Hello,

We are a small laser-cutting shop that makes hobby kits and sells them through craft and toy dealers. For the Dragon Boat Festival they want a pull-back toy car shaped like a dragon boat, with head and tail, that the buyer builds at home. We expect to sell about 1,000 a year.

You draw it backwards on a table and let go. From a pull of 400 mm it should run at least 2 m on a smooth table. Once its push is spent it should roll on, not creep back. Children overdo things, so a pull of 1.5 m mustn't break it, nor a hand pressing down with 50 N while it is drawn back. It is used indoors and kept dry.

Dealers like to show how a thing works, so the drive should be visible in the finished car. Whatever wears out first should be replaceable without taking the hull apart.

Built, the car should fit the dealers' display box: 220 mm long, 105 mm wide and 130 mm high inside. It should weigh no more than 150 g. The kit ships flat, in an envelope that takes 470 x 280 mm. It must go together without glue or screws, and any small helps the builder needs should be in the envelope.

Two limits on our side. We have one laser and no moulds, so each kit should come off in one loading. And two of us do all the packing, so we can't sort and bag dozens of loose pieces.

Regards

---

## What a 400 mm pull has to deliver

On 50 mm wheels, 400 mm is 400 / (π × 50) = 2.5 turns of the axle. That short winding has to carry the car 2 m, so most of the run is coasting. The drive must let go of the wheels when it is spent.

The load cases are:

- **Hand:** 50 N, shared by both side plates and taken at its worst directly over one axle, so 25 N on each wheel.
- **Long pull:** 1.5 m, or 9.5 turns of the axle.
- **Weight:** about 0.12 kg × 9.81 = 1.2 N, which limits the tyres' grip.

## Choices that shape the car

| Question | Option | At the brief's limits | Result |
|---|---|---|---|
| Energy store | Bought spring motor | Works hidden in a closed case | Loses |
| | Rubber bands | Visible, cheap to replace | Chosen |
| Link to the wheels | Fixed gear train | Overrun winds the bands the other way; it can't exceed the 400 mm pull, so the run stays under 0.8 m | Loses |
| | Gear that drops out of mesh | Car coasts | Chosen |
| Large gear's support | Shaft across the hull | Lies on the line about which the bands twist | Loses |
| | Short hubs in two inner frames | Axis stays free for the bands | Chosen |
| Axles | Round rod | Needs glue or flats to drive a flat disc | Loses |
| | Two crossed strips | Keys every disc; same sheet | Chosen |
| Board | 4 mm | 117 g would become about 154 g | Loses |
| | 3 mm | 105 to 117 g | Chosen |

The board is MDF. It has no grain, so gear teeth are alike all round, and it crushes locally where a press fit needs it. It must stay dry, which the brief allows.

## A hull wide enough for the bands

The side plates stand 50 mm apart inside. The two inner frames sit close to the middle with 4.5 mm between them, room for a 3 mm gear. That leaves 19.75 mm on each side for the bands to run and twist.

Two bulkheads, a floor and a deck tie the four upright plates together. The bulkheads' ears pass through the side plates, and a U-shaped lock drops behind each head.

Each side plate has a 50 mm window with a cleat rising from its sill. The bands hook on the cleats, so they are in view and within reach.

Solid inner frames would hide the gears' sides, and the wheels leave only 23 mm between them in front of the window. So each inner frame has a 10 mm opening beside the band gear's rear teeth, and each rear wheel has six 10 mm holes to see them through. The teeth are 4.7 mm apart, so about two are in view, though the 6 mm webs between the holes hide part of them in some positions.

The side plates carry the hand. The frame keeps 13 mm of board in all above and below its opening, against 8 mm at the gear's hub. Only 2.6 mm parts the opening from the hub's bore, but even the gear's whole push of 5 N on one frame gives 5 × 10 / 4 / (3 × 2.6² / 6) = 4 MPa there. The rear wheel's rim is 4 mm deep outside a hole. Under 25 N it bears 25 × 10 / 4 / (3 × 4² / 6) = 8 MPa, against the board's 23 MPa.

## Bands and gear

Each of two bands, 65 mm flat and 3.2 x 1.6 mm in section, passes through a hole 9.5 mm from the gear's axis and hooks on both cleats. I estimate 3.1 N a strand at rest. Four strands pull each cleat inward with 12.4 N, about 6 mm above its foot: 12.4 × 6 / (19.5 × 3² / 6) = 2.5 MPa. The board bears about nine times that stress, but winding raises the pull: its value after 1.5 m has to be measured and the cleat worked out for it. The pulls to the two sides cancel and centre the gear.

The gear has 28 teeth and the axle's pinion 13, so 400 mm turns the gear 2.5 × 13/28 = 1.2 times and 1.5 m turns it 4.4 times. I expect the bands to part at about 10 turns.

| Torque at the band gear | N mm (estimates, to be tested) |
|---|---|
| Given at a quarter turn | 100 |
| Given at half a turn, the least | 26 |
| Needed to start, waxed | 5 |
| Needed to start, bare board | 13 |

The waxed drag at the tyre is 5 × 13/28 / 25 = 0.09 N, or 0.19 J over 2 m. Bare board would take 0.48 J. A 400 mm pull stores an estimated 0.33 J, so wax goes in the kit.

The peak gives 100 × 13/28 / 25 = 1.9 N at the tyres, more than the car's whole weight. They will slip near the end of the unwinding.

Teeth are module 1.5. The peak puts 100 / 21 = 4.8 N on a tooth. The pinion's is 2.05 mm thick at its root and 3.4 mm high: 4.8 × 3.4 / (3 × 2.05² / 6) = 8 MPa, against about 23 MPa for thin MDF.

## The idler that lets the car coast

A 13-tooth idler joins pinion and band gear. Its hubs lie in slots that let it move 3.3 mm along a chord round the pinion. Winding and driving load the teeth in the same sense and push it down into mesh. When the car overruns, the forces reverse and throw it up the slot. Its centre is then 34.35 mm from the gear's, while the tip radii add up to 33.75 mm. That is 0.6 mm clear, but only about 0.1 mm with all bearing play taken up. The laser's tolerance of 0.1 mm can use up the rest, so the slot must be lengthened if the teeth still touch.

## Axles that can't clamp the hull

Each strip is 92 x 8 mm and slotted for half its length; two slide together into a cross. Shoulders on the strips shut in the pinion and its collars. Further out they stop the wheel stack, leaving 0.5 mm to the hull however hard the builder presses.

At 25 N a wheel, 9.5 mm outside its bearing, the two prongs of the slotted strip bend singly. With the other strip lying flat between them, the stress is 25 × 9.5 × 1.5 / (8 × 3³ / 12 + 2 × 3 × 2.5³ / 12) = 14 MPa.

The front wheels drive, so they carry silicone O-rings, 41 x 3.5 mm, stretched 5% over a 43 mm rim. Six clips a wheel keep each ring on. The clips are 11 mm wide; with one spacer they would cut 0.5 mm into the hull, so there are two.

## One sheet, sixty pieces

| Pieces | Count | Material | Process and what it asks |
|---|---|---|---|
| Side plates, bulkheads, locks | 8 | MDF | Laser; chamfered or rounded lead-ins, crush ribs in slots |
| Inner frames, floor, deck | 4 | MDF | Laser; tabs with 0.5 mm chamfers |
| Band gear, pinion, idler | 3 | MDF | Laser; 0.2 mm backlash |
| Hubs and collars | 10 | MDF | Laser; 0.5 mm smaller than their bores |
| Axle strips, keys | 7 | MDF | Laser; slots follow the measured board |
| Wheels, washers, clips | 28 | MDF | Laser; ribs grip the cross or the board |
| Tyres | 2 | Silicone | Bought O-rings |
| Bands | 2 | Natural rubber | Bought |

A thousand kits a year don't justify any tool beyond the laser. The pieces stay in a 420 x 250 mm sheet on 0.5 mm bridges, so nobody sorts them. On hubs and collars the bridges stand in 0.4 mm recesses, so a leftover nib can't rub. There are no cables.

## Building it and changing a band

1. Key the gears to their hubs; build both crosses, the front one round its pinion and two collars.
2. Wax the teeth, hubs and collars, then close gear, idler and front axle between the frames. Add floor, deck and bulkheads, then the rear axle and outer collars.
3. Press on the side plates and drop in the locks.
4. Draw the bands in with a thread and hook them on the cleats.
5. Fit clips and tyres to the front wheels, then add spacers, wheels and washers.

Wax, abrasive paper, thread and two spare bands are packed. Spares go in through the windows with the hull shut.

## Check against the brief

| Target | Verdict |
|---|---|
| 220 x 105 x 130 mm | Met: 198 x 92 x 116 mm |
| 150 g | Met by estimate: 105 g planned, about 117 g counted at 0.75 g/cm³ |
| 2 m from a 400 mm pull | To be tested; estimate 2.5 m waxed, 1.1 m bare |
| Rolls on, no creeping back | To be tested; idler clears by 0.6 mm, or about 0.1 mm with all play taken up |
| 1.5 m pull | To be tested; 4.4 turns of about 10 |
| 50 N hand | To be tested; axle at about 14 MPa of 23, tyre squash unknown |
| Drive visible | Met: the bands show at the windows, and about two of the band gear's teeth through the openings in the inner frames and rear wheels; idler and pinion show mainly from above |
| Bands replaceable, hull shut | Met in layout; ease to be tested |
| No glue or screws; helps packed | Met |
| 470 x 280 mm, one loading, no sorting | Met: one 420 x 250 mm sheet |
| 1,000 a year | Met: about four sheets a working day |

Of these weak spots I accept only the second, as the estimated 2.5 m allows for it; the others stay open:

- Nothing stops the winding, so a pull of about 3.4 m would part the bands. A wound band can whip out of a window into a child's face, so before release the band gear's winding must be limited soon after the 4.4 turns of the long pull, as the 10 are only estimated and worn bands part earlier, and in a way that doesn't let a pressing hand shear the teeth. That need is missed. A plain stop won't do: if the tyres grip at 0.8, the hand's 50 N puts 50 × 0.8 × 25 / 9.75 = 103 N on a pinion tooth, which bears about 14 N. A limit that holds against the bands' 4.8 N but slips below 14 N has to be worked out.
- The tyres slip in the last third of a turn.
- An unwaxed car on rough-cut board may barely start, and on bare board it falls short of the 2 m. The instructions must say that it won't do without its wax.
- The horns, neck and tail bear only an estimated 17 to 29 N sideways, because the dragon's outline makes them slender. A hand that presses askew can snap them, so their narrowest sections must be widened before release.

The model still lacks the limit on the band gear's winding.

design.py (build123d, millimetres) builds the pieces and their assembly, and ends with product, the parts list, where each made piece names the folder of its shop programs. Its other words: bodies: what moves as one, the first standing still; joins: how the copies of a body hold; joints: a tree, each at 0 in the pose drawn; holds_by: the pair that keeps a setting, or hand, or load; stops: copies that meet at the end of a range; couples: gears, screws, belts and cables; rolls: how it runs on the floor; springs: their two ends; order: each copy with the way it comes from, and how far; show: about six seconds of the product at work; along: threaded on before the wire is fixed; in_place: wound, tied or threaded where it sits; carries: the load of its use; yearly: how many are made in a year; spec: the ratings, loads, sizes and flows of such a product.

FILE: design.py
"""Pull-back dragon boat car: a kit of laser-cut 3 mm MDF with a rubber-band motor.

x runs from the front axle toward the tail, y across the hull, z up from the table.
Every board piece is drawn flat in its own XY plane, half its thickness to each side.
"""

from math import acos, atan2, cos, degrees, hypot, pi, radians, sin, tan

from build123d import *


# Board and fits
BOARD = 3  # set to each batch of board as measured: every slot follows it
PRESS = 0.05  # a slot's walls are this much closer than what is pressed into it
GRIP, RIB_R = 0.2, 2  # and its crush ribs this much: twice the laser's tolerance, without splitting the board
SLOT = BOARD - PRESS
RIB_PITCH = BOARD - GRIP + 2 * RIB_R
RUN = 0.5  # a bearing hole is this much larger than what turns in it
LEAD_IN = 0.5  # chamfer on tabs and keys, and at the mouths of slots
TAB = 10
PROUD = 1.5  # a frame's tab stands this far out of its slot
SIDE_PROUD = 1  # and one in a side plate this far, clear of the front wheel's clips
BRIDGE = 0.5  # the pieces are sold in their sheet, each held by bridges this wide
NIB_SUNK, NIB_R, NIB_WAY = 0.4, 1.5, 45  # on a journal a bridge stands in a recess, so that its nib can't rub

# Hull
WHEELBASE = 73
MID = WHEELBASE / 2  # the hull, window, floor and band gear are centred here
WHEEL_D = 50
AXLE_Z = WHEEL_D / 2
INSIDE = 25  # centre plane to a side plate's inner face
OUTSIDE = INSIDE + BOARD
KEEL_Z, GUNWALE_Z = 9.5, 55
BULKHEAD_PITCH = 140
BULKHEAD_X = (MID - BULKHEAD_PITCH / 2, MID + BULKHEAD_PITCH / 2)
GEAR_PLAY = 0.75  # each side of a gear, between the inner frames
FRAME_Y = BOARD + GEAR_PLAY  # centre plane to the middle of an inner frame

# Side plate: each run is one smooth curve, from the keel up the bow, over the head and down the stern
BILGE = [(-20, KEEL_Z), (-30, 11), (-38, 15.3), (-44.5, 24), (-47.5, 34), (-48.5, 48)]
CHEST = [(-47.5, 60), (-44.5, 72.5)]
HEAD = [
    [(-45.5, 73.8), (-47.5, 73.5), (-49, 71.5)],  # throat
    [(-52, 71.3), (-54.5, 69.2), (-57.5, 69.7)],  # beard
    [(-59.5, 68.3), (-61.8, 69.6)],
    [(-64, 70.8), (-65.2, 74.2), (-67, 77.2)],  # chin
    [(-65.7, 78.5), (-64, 79.2)],
    [(-63.3, 81), (-62, 79.3)],  # lower fang
    [(-57.5, 79.3), (-52.5, 81), (-49.5, 84.3), (-51.5, 86.8), (-56, 88.5), (-61.3, 89.6)],  # mouth
    [(-62.2, 88.2), (-63.5, 90.2)],  # upper fang
    [(-67, 92), (-69.6, 95), (-68.6, 96), (-66.4, 96.1)],  # lip
    [(-66.3, 99), (-65.8, 102.4), (-63, 103.5), (-57, 102), (-49.3, 98)],  # snout
    [(-48.5, 101.8), (-46, 104.4), (-42, 105), (-38, 103.7), (-34, 103.2)],  # brow
    [(-31, 106.8), (-27, 108.7), (-20, 109.2), (-14, 110.3), (-10.5, 113.2), (-7.5, 116), (-4.5, 114.6), (-3.5, 111.8),
     (-5.5, 110.2), (-8.3, 108.9), (-8.5, 106.6), (-5.5, 106.7), (-2.5, 109.7), (0.3, 111.2), (3, 108.8), (1.3, 104.6),
     (-4, 101.3), (-10, 100), (-16.6, 99.8)],  # forked horn
    [(-12, 98.3), (-7.5, 96.7), (-3.5, 96.9), (-0.4, 98.2), (0.9, 97), (-1, 94.2), (-5, 91.7), (-8.5, 90.5)],  # mane
    [(-5, 88.9), (-1.5, 87.7), (1.3, 87.9), (2.4, 86.9), (0, 84), (-4, 81.8), (-9.2, 82.2)],
    [(-7.2, 78.8), (-4.5, 77.7), (-2.8, 76.6), (-4, 75), (-7, 74.2), (-11, 75.3), (-14, 78)],
    [(-13, 74), (-10.5, 70.7), (-7.8, 69.1), (-6.9, 67.7), (-10, 66.1), (-14.5, 66.3), (-18.3, 68.4), (-20.7, 70.7)],
    [(-21.8, 70.8), (-22.2, 69.7)],
]
NAPE = [(-20, 64.8), (-15, 59.4), (-8, 56), (0, GUNWALE_Z)]
TAIL = [(86, GUNWALE_Z), (94, 56), (101, 60.3), (107.5, 70)]
STERN = [(121, 57), (119, 68.5)]
EYE_AT, EYE_D = (-39.7, 94), 6.5
RING_AT, RING_D, RING_HOLE = (115.5, 79), 26, 9

# Window and the band cleat that rises from its sill; x from MID
WINDOW_W, SILL_Z, WINDOW_H, WINDOW_R = 50, 28, 18.7, 3
NECK_W = 19.5
WING_W, WING_Z, WING_H = 32, 29.8, 7.7
PRONG_W, PRONG_Z, PRONG_H = 23.5, 39, 3.6
NOTCH_W, NOTCH_Z, NOTCH_R = 6, 38, 2
CLEAT_R = 1.2
KEYHOLE_D, ROW_PITCH = 3, 6.5  # four keyholes round the band gear's axis

# Bulkhead and lock
BULKHEAD_BOTTOM, BULKHEAD_BELLY = 16.5, 14.5
BULKHEAD_TOP, BULKHEAD_DIP, DIP_W = 43, 39.5, 20
EAR_Z, EAR_H, EAR_OUT, EAR_R = 29, 19, 8.5, 4.5  # the headed tab that passes through a side plate
LOCK_W, LOCK_BRIDGE, LOCK_TOP_R, LOCK_FOOT_R = 14, 4.5, 6.5, 4

# Floor and deck
FLOOR_Z, FLOOR_TAB_PITCH = 15.5, 30
FLOOR_L, GEAR_SLOT_L = 55, 32
FOOT_W, FOOT_PITCH = 6, 43  # the frames' tabs in the floor
DECK_X, DECK_Z, DECK_L = 75, 41, 20

# Inner frame
FRAME_PROW = [(-19, 38), (-12.6, 57.3), (-1.5, 60)]
FRAME_BACK = [(7.5, 55.6), (15, 53.6), (24, 52.8), (36.5, 53.3), (45, 51.6), (51, 48), (55.5, 43), (63, DECK_Z - BOARD / 2)]
FRAME_TAB_Z = 28.5
FRAME_END_H, FRAME_TAPER = 16, 19  # height at the bulkheads
SIGHT_AT, SIGHT_D = (MID + 21.5, 32), 10  # the opening that shows the band gear's teeth at the window

# Axles and wheels
CROSS = 8  # width of the two strips that make a cross shaft
AXLE_L, AXLE_END_R = 92, 1.5
SHOULDER_W = 11  # a strip's width between its two shoulders
CROSS_ROOM, ARM_ROOM = 0.2, 0.1  # a cross hole's walls clear a strip's width and thickness, even with both cut 0.1 tight
CROSS_GRIP, CROSS_RIB_R = 0.3, 1  # only its ribs grip: by 0.1 to 0.5 with hole and strip each cut within 0.1
COLLAR_D = 13  # journals of the axles
WASHER_D = 20
END_PLAY = 0.5  # side plate to the first spacer
INNER_SHOULDER = 1.5 * BOARD  # from an axle's middle: the two strips shut in the pinion and its collars here
OUTER_SHOULDER = INSIDE + END_PLAY  # a collar, the spacers, wheel and washer are pressed home against this one
SPACERS = 2  # washers between hull and wheel
FRONT_TURN, REAR_TURN = 83, 87
SIGHTS, SIGHT_R = 6, 16  # the rear wheel's holes, clear of its washers, through which the frame's opening is seen
TYRE_BORE, TYRE_CORD = 41, 3.5  # the O-ring as sold
RIM_D = WHEEL_D - 2 * TYRE_CORD  # stretches it by 5%
TYRE_PINCH = 0.6  # each clip's horns squeeze its cord by this much
CLIPS = 6
CLIP_FROM, CLIP_TO, CLIP_W, CLIP_R = 10.5, 23.5, 11, 2.5
CLIP_LAP = 16  # radius at which the slots of clip and wheel meet

# Gears: 20 degree involute teeth
MODULE, PRESSURE_ANGLE, BACKLASH = 1.5, 20, 0.2
GEAR_TEETH = 28
PINION_TEETH = 13  # pinion and idler
SPREAD = 0.3  # added to each centre distance for the bearings' play
GEAR_Z = 34
HUB_D, IDLER_HUB_D = 27.5, 13
KEY_W, KEY_L = 6, 3 * BOARD  # flush through a gear and its two hubs
KEY_R = 8.5  # the band gear's two keys from its axis
BAND_HOLE_D, BAND_HOLE_R = 4.5, 9.5
THROW = 3.3  # the idler floats this far up its slot, out of the band gear, when the car coasts
BAND_FLAT, BAND_WIDE, BAND_THICK = 65, 3.2, 1.6  # a band as sold: its length laid flat and its section
STRAND_W, STRAND_T, STRAND_BEND = 2.4, 1.2, 1.4  # its section as stretched, and the radius of its bends


def polar(radius, angle):
    return Vector(radius * cos(radians(angle)), radius * sin(radians(angle)))


def meshed(angle, teeth, way, mate_teeth):
    """Angle of the gear that meshes, in direction way, with one that has a tooth at angle."""
    step = 360 / mate_teeth
    return (way + 180 + (way - angle) * teeth / mate_teeth) % step - step / 2


# The idler lies above the line from the front axle to the band gear, in mesh with both.
PINION_TO_IDLER = MODULE * PINION_TEETH + SPREAD
IDLER_TO_GEAR = MODULE * (PINION_TEETH + GEAR_TEETH) / 2 + SPREAD
PINION_TO_GEAR = hypot(MID, GEAR_Z - AXLE_Z)
IDLER_WAY = degrees(atan2(GEAR_Z - AXLE_Z, MID) + acos(
    (PINION_TO_IDLER**2 + PINION_TO_GEAR**2 - IDLER_TO_GEAR**2) / (2 * PINION_TO_IDLER * PINION_TO_GEAR)))
IDLER_AT = Vector(0, AXLE_Z) + polar(PINION_TO_IDLER, IDLER_WAY)
THROW_WAY = IDLER_WAY + 90 + degrees(THROW / 2 / PINION_TO_IDLER)  # a chord round the pinion, so that these two stay in mesh
IDLER_TURN = meshed(FRONT_TURN, PINION_TEETH, IDLER_WAY, PINION_TEETH)
GEAR_WAY = degrees(atan2(GEAR_Z - IDLER_AT.Y, MID - IDLER_AT.X))
HALF_PITCH = 180 / GEAR_TEETH  # the band holes face tooth gaps, and lie level when the bands are unwound
GEAR_TURN = meshed(IDLER_TURN, PINION_TEETH, GEAR_WAY, GEAR_TEETH) - HALF_PITCH


def cross_hole(ribs=True):
    """The hole that keys a disc to two crossed strips. Wheels and washers grip by a crush rib at the end of each arm;
    the thin-walled collars and the pinion are shut in by the shoulders, and have none."""
    with BuildSketch() as hole:
        for turn in (0, 90):
            Rectangle(CROSS + CROSS_ROOM, BOARD + ARM_ROOM, rotation=turn)
        if ribs:
            with PolarLocations((CROSS - CROSS_GRIP) / 2 + CROSS_RIB_R, 4):
                Circle(CROSS_RIB_R, mode=Mode.SUBTRACT)
    return hole.sketch


def mortise(width):
    """The hole for a tab or key of this width along x, with a crush rib in each long side."""
    with BuildSketch() as hole:
        Rectangle(width - PRESS, SLOT)
        with GridLocations(0, RIB_PITCH, 1, 2):
            Circle(RIB_R, mode=Mode.SUBTRACT)
    return hole.sketch


def hub_holes():
    """Through the band gear and its hubs: two holes for the bands and, square to them, two slots for the keys."""
    slot = mortise(KEY_W)
    with BuildSketch() as holes:
        with PolarLocations(BAND_HOLE_R, 2):
            Circle(BAND_HOLE_D / 2)
        with Locations((0, -KEY_R), (0, KEY_R)):
            add(slot)
    return holes.sketch


def tab(width, proud=PROUD):
    """A tab that points along +x from the origin, with a lead-in."""
    with BuildSketch() as shape:
        Rectangle(BOARD + proud, width, align=(Align.MIN, Align.CENTER))
        chamfer(shape.vertices().group_by(Axis.X)[-1], LEAD_IN)
    return shape.sketch


def open_slot(depth):
    """A slot for one board that runs along +x from an edge through the origin, with a flared mouth and two crush ribs."""
    half = SLOT / 2
    side = [(-LEAD_IN, half + 2 * LEAD_IN), (LEAD_IN, half), (depth, half)]
    with BuildSketch() as shape:
        Polygon(*[(x, -y) for x, y in side], *side[::-1], align=None)
        with Locations((depth / 2, 0)), GridLocations(0, RIB_PITCH, 1, 2):
            Circle(RIB_R, mode=Mode.SUBTRACT)
    return shape.sketch


def teeth_outline(teeth):
    """A spur gear with a tooth on +x; the flanks run radially below the base circle."""
    pitch_r = MODULE * teeth / 2
    base_r = pitch_r * cos(radians(PRESSURE_ANGLE))
    root_r, tip_r = pitch_r - 1.25 * MODULE, pitch_r + MODULE

    def involute(r):
        angle = acos(min(base_r / r, 1))
        return tan(angle) - angle

    def flank(r, tooth, side):
        half = (pi * MODULE - BACKLASH) / (4 * pitch_r) + involute(pitch_r) - involute(r)
        return polar(r, 360 * tooth / teeth + side * degrees(half))

    with BuildSketch() as shape:
        with BuildLine():
            for n in range(teeth):
                for side in (-1, 1):
                    Line(flank(root_r, n, side), flank(base_r, n, side))
                    ThreePointArc(*[flank(r, n, side) for r in (base_r, pitch_r + MODULE / 4, tip_r)])
                RadiusArc(flank(tip_r, n, -1), flank(tip_r, n, 1), -tip_r)
                RadiusArc(flank(root_r, n, 1), flank(root_r, n + 1, -1), -root_r)
        make_face()
    return shape.sketch


def window():
    """The opening in a side plate, less the cleat that the bands hook on."""
    foot = (Align.CENTER, Align.MIN)
    with BuildSketch() as shape:
        with Locations((0, SILL_Z)):
            Rectangle(WINDOW_W, WINDOW_H, align=foot)
            fillet(shape.vertices().group_by(Axis.Y)[-1], WINDOW_R)
            Rectangle(NECK_W, PRONG_Z + CLEAT_R - SILL_Z, align=foot, mode=Mode.SUBTRACT)
        with Locations((0, WING_Z)):
            RectangleRounded(WING_W, WING_H, CLEAT_R, align=foot, mode=Mode.SUBTRACT)
        with Locations((0, PRONG_Z)):
            RectangleRounded(PRONG_W, PRONG_H, CLEAT_R, align=foot, mode=Mode.SUBTRACT)
        with Locations((0, NOTCH_Z)):
            RectangleRounded(NOTCH_W, PRONG_H + 2 * NOTCH_R, NOTCH_R, align=foot)
        fillet([v for v in shape.vertices() if abs(abs(v.X) - NOTCH_W / 2) + abs(v.Y - PRONG_Z - PRONG_H) < 0.01], NOTCH_R)
        with Locations((0, GEAR_Z)), GridLocations(NECK_W, ROW_PITCH, 2, 2):
            Circle(KEYHOLE_D / 2)
    return shape.sketch


def make_side_plate():
    stern_bilge = [(2 * MID - x, z) for x, z in BILGE]
    opening, ear_hole, tab_hole = window(), mortise(EAR_H), mortise(TAB)
    with BuildPart() as plate:
        with BuildSketch():
            with BuildLine():
                curve = Spline(*BILGE, *CHEST, tangents=((-1, 0), (0.3, 1)))
                for run in HEAD:
                    curve = Spline(curve @ 1, *run)
                Spline(curve @ 1, *NAPE, tangents=((0.3, -1), (1, 0)))
                Line(NAPE[-1], TAIL[0])
                Spline(*TAIL, tangents=((1, 0), (0.4, 1)))
                Line(TAIL[-1], STERN[-1])
                Spline(*stern_bilge, *STERN, tangents=((1, 0), (-0.25, 1)))
                Line(stern_bilge[0], BILGE[0])
            make_face()
            with Locations(RING_AT):
                Circle(RING_D / 2)
                Circle(RING_HOLE / 2, mode=Mode.SUBTRACT)
            with Locations(EYE_AT):
                Circle(EYE_D / 2, mode=Mode.SUBTRACT)
            with Locations((MID, 0)):
                add(opening, mode=Mode.SUBTRACT)
            with Locations((0, AXLE_Z), (WHEELBASE, AXLE_Z)):  # axle bearings
                Circle((COLLAR_D + RUN) / 2, mode=Mode.SUBTRACT)
            with Locations([(x, EAR_Z) for x in BULKHEAD_X]):
                add(ear_hole, rotation=90, mode=Mode.SUBTRACT)
            with Locations((MID - FLOOR_TAB_PITCH / 2, FLOOR_Z), (MID + FLOOR_TAB_PITCH / 2, FLOOR_Z)):
                add(tab_hole, mode=Mode.SUBTRACT)
            with Locations((DECK_X, DECK_Z)):  # behind the rear wheel
                add(tab_hole, mode=Mode.SUBTRACT)
        extrude(amount=BOARD / 2, both=True)
    return plate.part


def make_bulkhead():
    notch, tab_hole = open_slot(LOCK_BRIDGE), mortise(TAB)
    with BuildPart() as bulkhead:
        with BuildSketch():
            with Locations((0, EAR_Z)):
                RectangleRounded(2 * (OUTSIDE + EAR_OUT), EAR_H, EAR_R)
            with BuildLine():
                ThreePointArc((-INSIDE, BULKHEAD_BOTTOM), (0, BULKHEAD_BELLY), (INSIDE, BULKHEAD_BOTTOM))
                Line((-DIP_W / 2, BULKHEAD_DIP), (DIP_W / 2, BULKHEAD_DIP))
                for side in (-1, 1):
                    Line((side * INSIDE, BULKHEAD_BOTTOM), (side * INSIDE, BULKHEAD_TOP))
                    Spline((side * DIP_W / 2, BULKHEAD_DIP), (side * INSIDE, BULKHEAD_TOP), tangents=((side, 0), (side, 0)))
            make_face()
            with Locations([(side * (OUTSIDE + BOARD / 2), EAR_Z + EAR_H / 2) for side in (-1, 1)]):  # seats of the locks
                add(notch, rotation=-90, mode=Mode.SUBTRACT)
            with Locations((-FRAME_Y, FRAME_TAB_Z), (FRAME_Y, FRAME_TAB_Z)):
                add(tab_hole, rotation=90, mode=Mode.SUBTRACT)
        extrude(amount=BOARD / 2, both=True)
    return bulkhead.part


def make_lock():
    """A U-shaped key that drops over a bulkhead's ear, between its head and the side plate."""
    slot = open_slot(EAR_H - LOCK_BRIDGE)
    with BuildPart() as lock:
        with BuildSketch() as shape:
            Rectangle(LOCK_W, EAR_H)
            fillet(shape.vertices().group_by(Axis.Y)[-1], LOCK_TOP_R)
            fillet(shape.vertices().group_by(Axis.Y)[0], LOCK_FOOT_R)
            with Locations((0, -EAR_H / 2)):
                add(slot, rotation=90, mode=Mode.SUBTRACT)
        extrude(amount=BOARD / 2, both=True)
    return lock.part


def make_inner_frame():
    front, rear = BULKHEAD_X[0] + BOARD / 2, BULKHEAD_X[1] - BOARD / 2
    low, high = FRAME_TAB_Z - FRAME_END_H / 2, FRAME_TAB_Z + FRAME_END_H / 2
    keel, deck_seat = FLOOR_Z - BOARD / 2, DECK_Z - BOARD / 2
    wide_tab, foot = tab(TAB), tab(FOOT_W)
    with BuildPart() as frame:
        with BuildSketch():
            with BuildLine():
                Spline(FRAME_PROW[-1], *FRAME_BACK, tangents=((1, -0.55), (1, 0)))
                Polyline(FRAME_BACK[-1], (rear - FRAME_TAPER, deck_seat), (rear, high), (rear, low), (rear - FRAME_TAPER, keel),
                         (front + FRAME_TAPER, keel), (front, low), (front, high), *FRAME_PROW)  # keel and ends
            make_face()
            with Locations((MID, FLOOR_Z)):  # seat of the floor
                Rectangle(FLOOR_L + RUN, BOARD, mode=Mode.SUBTRACT)
            with Locations([(MID + side * FOOT_PITCH / 2, FLOOR_Z + BOARD / 2) for side in (-1, 1)]):
                add(foot, rotation=-90)
            with Locations(Location((front, FRAME_TAB_Z), 180), Location((rear, FRAME_TAB_Z)), Location((DECK_X, deck_seat), 90)):
                add(wide_tab)
            with Locations((0, AXLE_Z), (WHEELBASE, AXLE_Z)):
                Circle((COLLAR_D + RUN) / 2, mode=Mode.SUBTRACT)
            with Locations((MID, GEAR_Z)):
                Circle((HUB_D + RUN) / 2, mode=Mode.SUBTRACT)
            with Locations(IDLER_AT + polar(THROW / 2, THROW_WAY)):
                SlotCenterToCenter(THROW, IDLER_HUB_D + RUN, rotation=THROW_WAY, mode=Mode.SUBTRACT)
            with Locations(SIGHT_AT):
                Circle(SIGHT_D / 2, mode=Mode.SUBTRACT)
        extrude(amount=BOARD / 2, both=True)
    return frame.part


def make_floor():
    wide_tab, foot_hole = tab(TAB, SIDE_PROUD), mortise(FOOT_W)
    with BuildPart() as floor:
        with BuildSketch():
            Rectangle(FLOOR_L, 2 * INSIDE)
            with Locations([Location((end * FLOOR_TAB_PITCH / 2, side * INSIDE), side * 90) for end in (-1, 1) for side in (-1, 1)]):
                add(wide_tab)
            Rectangle(GEAR_SLOT_L, 2 * FRAME_Y - BOARD, mode=Mode.SUBTRACT)  # the band gear dips in here
            with GridLocations(FOOT_PITCH, 2 * FRAME_Y, 2, 2):
                add(foot_hole, mode=Mode.SUBTRACT)
        extrude(amount=BOARD / 2, both=True)
    return floor.part


def make_deck():
    wide_tab, tab_hole = tab(TAB, SIDE_PROUD), mortise(TAB)
    with BuildPart() as deck:
        with BuildSketch():
            Rectangle(DECK_L, 2 * INSIDE)
            with Locations([Location((0, side * INSIDE), side * 90) for side in (-1, 1)]):
                add(wide_tab)
            with Locations((0, -FRAME_Y), (0, FRAME_Y)):
                add(tab_hole, mode=Mode.SUBTRACT)
        extrude(amount=BOARD / 2, both=True)
    return deck.part


def make_axle_strip():
    """Half of a cross axle: two slide together, slot into slot, until they bottom. Each brings the shoulders for one side."""
    slot = open_slot(AXLE_L / 2)
    with BuildPart() as half:
        with BuildSketch():
            RectangleRounded(AXLE_L, CROSS, AXLE_END_R)
            with Locations((-OUTER_SHOULDER, 0)):
                Rectangle(OUTER_SHOULDER - INNER_SHOULDER, SHOULDER_W, align=(Align.MIN, Align.CENTER))
            with Locations((AXLE_L / 2, 0)):
                add(slot, rotation=180, mode=Mode.SUBTRACT)
        extrude(amount=BOARD / 2, both=True)
    return half.part


def make_key():
    with BuildPart() as key:
        with BuildSketch() as shape:
            Rectangle(KEY_W, KEY_L)
            chamfer(shape.vertices(), LEAD_IN)
        extrude(amount=BOARD / 2, both=True)
    return key.part


def disc(diameter, holes, journal=False):
    with BuildPart() as round_piece:
        with BuildSketch():
            Circle(diameter / 2)
            add(holes, mode=Mode.SUBTRACT)
            if journal:
                with PolarLocations(diameter / 2 - NIB_SUNK + NIB_R, 2, NIB_WAY):
                    Circle(NIB_R, mode=Mode.SUBTRACT)
        extrude(amount=BOARD / 2, both=True)
    return round_piece.part


def make_collar():
    """Makes a round journal of a cross axle."""
    return disc(COLLAR_D, cross_hole(ribs=False), journal=True)


def make_washer():
    return disc(WASHER_D, cross_hole())


def make_rear_wheel():
    key = cross_hole()
    with BuildSketch() as holes:
        add(key)
        with PolarLocations(SIGHT_R, SIGHTS):
            Circle(SIGHT_D / 2)
    return disc(WHEEL_D, holes.sketch)


def make_idler_hub():
    return disc(IDLER_HUB_D, mortise(KEY_W), journal=True)


def make_gear_hub():
    return disc(HUB_D, hub_holes(), journal=True)


def make_front_wheel():
    key, slot = cross_hole(), open_slot(RIM_D / 2 - CLIP_LAP)
    with BuildPart() as wheel:
        with BuildSketch():
            Circle(RIM_D / 2)
            add(key, mode=Mode.SUBTRACT)
            with PolarLocations(RIM_D / 2, CLIPS):
                add(slot, rotation=180, mode=Mode.SUBTRACT)
        extrude(amount=BOARD / 2, both=True)
    return wheel.part


def make_tyre_clip():
    """Straddles the front wheel, x along its radius; the two horns keep the tyre on the rim."""
    slot = open_slot(CLIP_LAP - CLIP_FROM)
    with BuildPart() as clip:
        with BuildSketch():
            with Locations((CLIP_FROM, 0)):
                RectangleRounded(CLIP_TO - CLIP_FROM, CLIP_W, CLIP_R, align=(Align.MIN, Align.CENTER))
                add(slot, mode=Mode.SUBTRACT)
            with Locations((WHEEL_D / 2, 0)):
                SlotOverall(WHEEL_D - RIM_D, TYRE_CORD - TYRE_PINCH, mode=Mode.SUBTRACT)
        extrude(amount=BOARD / 2, both=True)
    return clip.part


def spur_gear(teeth, holes, turn=0):
    outline = teeth_outline(teeth)
    with BuildPart() as gear:
        with BuildSketch():
            add(outline, rotation=turn)
            add(holes, mode=Mode.SUBTRACT)
        extrude(amount=BOARD / 2, both=True)
    return gear.part


def make_pinion():
    return spur_gear(PINION_TEETH, cross_hole(ribs=False))


def make_idler():
    return spur_gear(PINION_TEETH, mortise(KEY_W))


def make_band_gear():
    return spur_gear(GEAR_TEETH, hub_holes(), HALF_PITCH)


def make_tyre():
    """The O-ring as stretched on the rim."""
    with BuildPart() as tyre:
        Torus((RIM_D + TYRE_CORD) / 2, TYRE_CORD / 2)
    return tyre.part


def make_band():
    """A rubber band as fitted, z along the gear's axis. Both strands pass one hole of the gear; on each side
    they leave by the nearer keyholes, cross the cleat and hook over its farther wing."""
    hole = polar(BAND_HOLE_R, GEAR_TURN)
    leave, hook = NECK_W / 2, NECK_W / 2 + STRAND_W + STRAND_T / 2
    outer, inner = OUTSIDE + STRAND_W / 2, INSIDE - STRAND_W / 2

    def strand(row):
        in_gear, on_cleat = hole.Y + row * BAND_HOLE_D / 6, (row * ROW_PITCH + STRAND_T) / 2
        return [(hole.X, in_gear, 0), (hole.X, in_gear, KEY_L / 2 + STRAND_BEND), (leave, on_cleat, inner - STRAND_BEND),
                (leave, on_cleat, outer), (-leave, on_cleat, outer), (-leave, on_cleat, inner), (-hook, on_cleat, inner)]

    with BuildPart() as band:
        with BuildLine() as path:
            FilletPolyline(*strand(1), *strand(-1)[::-1], radius=STRAND_BEND)
        with BuildSketch(), Locations(strand(1)[0]):
            Rectangle(STRAND_W, STRAND_T)  # on the cleat the two bands lie side by side, not one on the other
        sweep(path=path.wire())
        mirror(about=Plane.XY)
    return band.part


def upright(x, y, z, turn=0):
    """Stands a flat piece in a plane along the hull, turned anticlockwise as seen from -y."""
    return Location((x, y, z), (90, 0, 0)) * Location((0, 0, 0), (0, 0, turn))


def along(shaft, *distances):
    """Places on a shaft at these distances from its middle, the -y side first."""
    return [shaft * Location((0, 0, side * d)) for side in (1, -1) for d in distances]


FRONT = upright(0, 0, AXLE_Z, FRONT_TURN)
REAR = upright(WHEELBASE, 0, AXLE_Z, REAR_TURN)
IDLER = upright(IDLER_AT.X, 0, IDLER_AT.Y, IDLER_TURN)
GEAR = upright(MID, 0, GEAR_Z, GEAR_TURN)
CROSSED = [Plane((0, 0, 0), (0, 0, -1), (0, 1, 0)).location, Plane((0, 0, 0), (0, 0, 1), (1, 0, 0)).location]
SIDE_Y = INSIDE + BOARD / 2
COLLAR_Y, *SPACER_Y, WHEEL_Y, WASHER_Y = [OUTER_SHOULDER + BOARD * (n + 0.5) for n in range(SPACERS + 3)]  # face to face

if __name__ == "__main__":
    side_plate, bulkhead, lock, inner_frame = make_side_plate(), make_bulkhead(), make_lock(), make_inner_frame()
    axle_strip, key, collar, washer = make_axle_strip(), make_key(), make_collar(), make_washer()
    front_wheel, rear_wheel, tyre_clip, tyre = make_front_wheel(), make_rear_wheel(), make_tyre_clip(), make_tyre()
    idler_hub, gear_hub, band = make_idler_hub(), make_gear_hub(), make_band()
    front_wheels = along(FRONT, WHEEL_Y)
    assembly = Compound(children=[
        *[upright(0, side * SIDE_Y, 0) * side_plate for side in (-1, 1)],  # Side plate
        *[upright(0, side * FRAME_Y, 0) * inner_frame for side in (-1, 1)],  # Inner frame
        *[Plane.YZ.offset(x).location * bulkhead for x in BULKHEAD_X],  # Bulkhead
        *[upright(x, side * (SIDE_Y + BOARD), EAR_Z) * lock for side in (-1, 1) for x in BULKHEAD_X],  # Lock
        Location((MID, 0, FLOOR_Z)) * make_floor(),  # Floor-1
        Location((DECK_X, 0, DECK_Z)) * make_deck(),  # Deck-1
        *[shaft * half * axle_strip for shaft in (FRONT, REAR) for half in CROSSED],  # Axle strip
        *[place * Rot(X=90) * key for place in (IDLER, GEAR * Pos(Y=-KEY_R), GEAR * Pos(Y=KEY_R))],  # Key
        FRONT * make_pinion(),  # Pinion-1
        IDLER * make_idler(),  # Idler-1
        *[place * idler_hub for place in along(IDLER, BOARD)],  # Idler hub
        GEAR * make_band_gear(),  # Band gear-1
        *[place * gear_hub for place in along(GEAR, BOARD)],  # Gear hub
        *[place * collar for place in along(FRONT, BOARD)],  # Collar
        *[place * collar for place in along(FRONT, COLLAR_Y) + along(REAR, COLLAR_Y)],  # Collar
        *[place * washer for shaft in (FRONT, REAR) for place in along(shaft, *SPACER_Y, WASHER_Y)],  # Washer
        *[place * front_wheel for place in front_wheels],  # Front wheel
        *[place * Rot(Z=360 * n / CLIPS) * Rot(X=90) * tyre_clip for place in front_wheels for n in range(CLIPS)],  # Tyre clip
        *[place * tyre for place in front_wheels],  # Tyre
        *[place * rear_wheel for place in along(REAR, WHEEL_Y)],  # Rear wheel
        *[upright(MID, 0, GEAR_Z, turn) * band for turn in (0, 180)],  # Band
    ])


def copies(name, *numbers):
    return [f"{name}-{n}" for n in numbers]


MADE = ["Side plate", "Inner frame", "Bulkhead", "Lock", "Floor", "Deck", "Axle strip", "Key", "Pinion", "Idler", "Idler hub",
        "Band gear", "Gear hub", "Collar", "Washer", "Front wheel", "Tyre clip", "Rear wheel"]
NEAR, FAR, UP, DOWN = [0, -1, 0], [0, 1, 0], [0, 0, 1], [0, 0, -1]
THROW_AXIS = [cos(radians(THROW_WAY)), 0, sin(radians(THROW_WAY))]

# Keys and strips, what is pressed on them, and what their shoulders shut in
IDLER_KEYS, GEAR_KEYS = copies("Key", 1), copies("Key", 2, 3)
FRONT_STRIPS, REAR_STRIPS = copies("Axle strip", 1, 2), copies("Axle strip", 3, 4)
ON_IDLER = ["Idler-1", *copies("Idler hub", 1, 2)]
ON_GEAR = ["Band gear-1", *copies("Gear hub", 1, 2)]
ON_FRONT = [*copies("Washer", *range(1, 7)), *copies("Front wheel", 1, 2)]
ON_REAR = [*copies("Washer", *range(7, 13)), *copies("Rear wheel", 1, 2)]
SHAFTS = [(IDLER_KEYS, ON_IDLER), (GEAR_KEYS, ON_GEAR), (FRONT_STRIPS, ON_FRONT), (REAR_STRIPS, ON_REAR)]
SHUT_IN_FRONT, SHUT_IN_REAR = ["Pinion-1", *copies("Collar", 1, 2, 3, 4)], copies("Collar", 5, 6)
CROSS_MEMBERS = ["Bulkhead-1", "Bulkhead-2", "Floor-1", "Deck-1"]


def put(names, way, travel):
    return {"put": names if isinstance(names, list) else [names], "from": way, "travel": travel}


def gear_steps(keys, gear, near_hub, far_hub):
    """Press the keys flush into one hub, then the gear and the other hub over them."""
    return [{"put": [far_hub]}, put(keys, NEAR, KEY_L), put(gear, NEAR, KEY_L), put(near_hub, NEAR, KEY_L)]


def cross_steps(strips, *discs):
    """Slip the discs over one strip's prongs as far as its inner shoulder; the other strip shuts them in."""
    return [{"put": [strips[0]]}, *[put(name, FAR, AXLE_L) for name in (*discs, strips[1])]]


def wheel_steps(wheel):
    """Push the clips into a front wheel and stretch the tyre over their horns."""
    ways = [polar(1, FRONT_TURN + 360 * n / CLIPS) for n in range(CLIPS)]
    return [{"put": [f"Front wheel-{wheel}"]},
            *[put(f"Tyre clip-{CLIPS * (wheel - 1) + n + 1}", [way.X, 0, way.Y], 15) for n, way in enumerate(ways)],
            put(f"Tyre-{wheel}", NEAR, 10)]


product = {
    "name": "Pull-back dragon boat car",  # a table toy: bare MDF, to be kept dry
    "yearly": 1000,
    "pieces": {
        **{name: {"folder": name.lower().replace(" ", "_"), "material": "MDF", "finish": "#a6a293 MDF"} for name in MADE},
        "Tyre": {"bought": f"silicone O-ring {TYRE_BORE} x {TYRE_CORD}", "material": "silicone", "finish": "#b4d2ee rubber", "grams": 1.5},
        "Band": {"bought": f"rubber band {BAND_FLAT} x {BAND_WIDE} x {BAND_THICK}", "material": "rubber NR", "finish": "#d8384c rubber", "grams": 0.65},
    },
    "packed_with": ["paraffin wax stick 5 g", "abrasive paper P240", "thread to draw the bands in", "2 spare bands"],
    "bodies": {
        "hull": [*copies("Side plate", 1, 2), *copies("Inner frame", 1, 2), *CROSS_MEMBERS, *copies("Lock", 1, 2, 3, 4),
                 *copies("Band", 1, 2)],  # the bands' middles turn with the band gear
        "idler": IDLER_KEYS + ON_IDLER,
        "band gear": GEAR_KEYS + ON_GEAR,
        "front axle": FRONT_STRIPS + SHUT_IN_FRONT + ON_FRONT + copies("Tyre clip", *range(1, 2 * CLIPS + 1)) + copies("Tyre", 1, 2),
        "rear axle": REAR_STRIPS + SHUT_IN_REAR + ON_REAR,
    },
    "joins": [
        *[[member, plate, "press"] for member in CROSS_MEMBERS for plate in copies("Side plate", 1, 2) + copies("Inner frame", 1, 2)],
        *[[f"Lock-{n + 1}", f"Bulkhead-{n % 2 + 1}", "press"] for n in range(4)],
        *[[*strips, "press"] for strips in (FRONT_STRIPS, REAR_STRIPS)],  # the long prongs grip once the discs close them
        *[[piece, core, "press"] for cores, pieces in SHAFTS for piece in pieces for core in cores],
        *[[f"Tyre clip-{n + 1}", f"Front wheel-{n // CLIPS + 1}", "press"] for n in range(2 * CLIPS)],
        *[[f"Tyre-{n}", f"Front wheel-{n}", "press"] for n in (1, 2)],  # stretched over the rim and pinched by the clips
    ],
    "joints": [
        # The band gear still lacks the limit it needs before release: a pull of 1.5 m is 4.4 turns, and stretches the bands to 4 times
        # their length at most, where natural rubber parts at 6 to 7
        {"name": "band gear", "type": "hinge", "on": "hull", "moves": "band gear", "at": [MID, 0, GEAR_Z], "axis": NEAR},
        {"name": "idler", "type": "turn-slide", "on": "hull", "moves": "idler", "at": [IDLER_AT.X, 0, IDLER_AT.Y],
         "axis": THROW_AXIS, "about": NEAR, "range": {"slide": [0, THROW]}, "holds_by": "load"},
        {"name": "front axle", "type": "hinge", "on": "hull", "moves": "front axle", "at": [0, 0, AXLE_Z], "axis": NEAR},
        {"name": "rear axle", "type": "hinge", "on": "hull", "moves": "rear axle", "at": [WHEELBASE, 0, AXLE_Z], "axis": NEAR},
    ],
    # Both hubs meet the ends of their slots, each after its running play
    "stops": [{"joint": "idler.slide", "at": end, "between": ["Idler hub-1", "Inner frame-1"]} for end in (0, THROW)],
    # The bands turn the band gear, and it turns the front axle 28:13 through the idler. Winding and driving both press
    # the idler down its slot into mesh. An axle that overruns rolls it up the slot, 19 degrees of axle for the whole
    "couples": [
        {"follows": "idler.turn", "drive": "band gear", "ratio": -GEAR_TEETH / PINION_TEETH, "between": ["Idler-1", "Band gear-1"]},
        {"follows": "front axle", "drive": "idler.turn", "ratio": -1, "between": ["Pinion-1", "Idler-1"]},
    ],
    "rolls": {"along": [-1, 0, 0], "wheels": [["front axle", "Tyre-1"], ["rear axle", "Rear wheel-1"]], "driven_by": "front axle"},
    # Two bands are the whole supply: there is no cable, board or sensor. At 1.8 times their free length they pull 3.1 N a
    # strand. They give the band gear 100 N mm at a quarter turn, 26 at half a turn, which is their least, and 39 at three turns.
    # To start, the car needs 13 N mm on bare board (friction 0.4), 19 at friction 0.5, and 5 when waxed.
    # A pull of 400 mm runs it 1.1 m on bare board and 2.5 m when waxed, though the tyres slip in the last third of a turn.
    # The bands also centre the band gear between the frames, and spares go in through the windows with the hull shut.
    "springs": [{"copy": f"Band-{n}", "from": ["hull", [MID + side * NECK_W / 2, -OUTSIDE, GEAR_Z]],
                 "to": ["band gear", [MID + side * BAND_HOLE_R, 0, GEAR_Z]]} for n, side in ((1, 1), (2, -1))],
    "carries": [{"on": copies("Side plate", 1, 2), "newtons": 50}],  # the hand that presses it down to wind it
    # The builder sands the rims of the band holes and keyholes, and rubs wax on teeth, hubs and collars
    "order": [
        {"group": "idler", "steps": gear_steps(IDLER_KEYS, *ON_IDLER)},
        {"group": "band gear", "steps": gear_steps(GEAR_KEYS, *ON_GEAR)},
        {"group": "front axle", "steps": cross_steps(FRONT_STRIPS, "Collar-1", "Pinion-1", "Collar-2")},
        {"group": "rear axle", "steps": cross_steps(REAR_STRIPS)},
        {"group": "near wheel", "steps": wheel_steps(1)},
        {"group": "far wheel", "steps": wheel_steps(2)},
        {"put": ["Inner frame-2"]},
        put("@band gear", NEAR, 20), put("@front axle", NEAR, 60), put("@idler", NEAR, 60),
        put("Inner frame-1", NEAR, 50),
        put("Floor-1", DOWN, 10), put("Deck-1", UP, 25),
        put("Bulkhead-1", [-1, 0, 0], 15), put("Bulkhead-2", [1, 0, 0], 15),
        put("@rear axle", NEAR, AXLE_L),
        put(copies("Collar", 3, 5), NEAR, 25), put(copies("Collar", 4, 6), FAR, 25),
        put("Side plate-1", NEAR, 25), put("Side plate-2", FAR, 25),
        put(copies("Lock", 1, 2, 3, 4), UP, 25),
        {"put": ["Band-1"], "in_place": "threaded"}, {"put": ["Band-2"], "in_place": "threaded"},
        put(copies("Washer", 1, 7), NEAR, 20), put(copies("Washer", 2, 8), NEAR, 20),
        put(copies("Washer", 4, 10), FAR, 20), put(copies("Washer", 5, 11), FAR, 20),
        put("@near wheel", NEAR, 20), put("Rear wheel-1", NEAR, 20),
        put("@far wheel", FAR, 20), put("Rear wheel-2", FAR, 20),
        put(copies("Washer", 3, 9), NEAR, 15), put(copies("Washer", 6, 12), FAR, 15),
    ],
    "show": [
        {"move": {"band gear": -270}, "seconds": 3.5},  # drawn back, it winds the bands
        {"move": {"band gear": -270}, "seconds": 0.5},
        {"move": {"band gear": 0}, "seconds": 2},
    ],
    "spec": {"size": [200, 90, 110], "grams": 105},
}
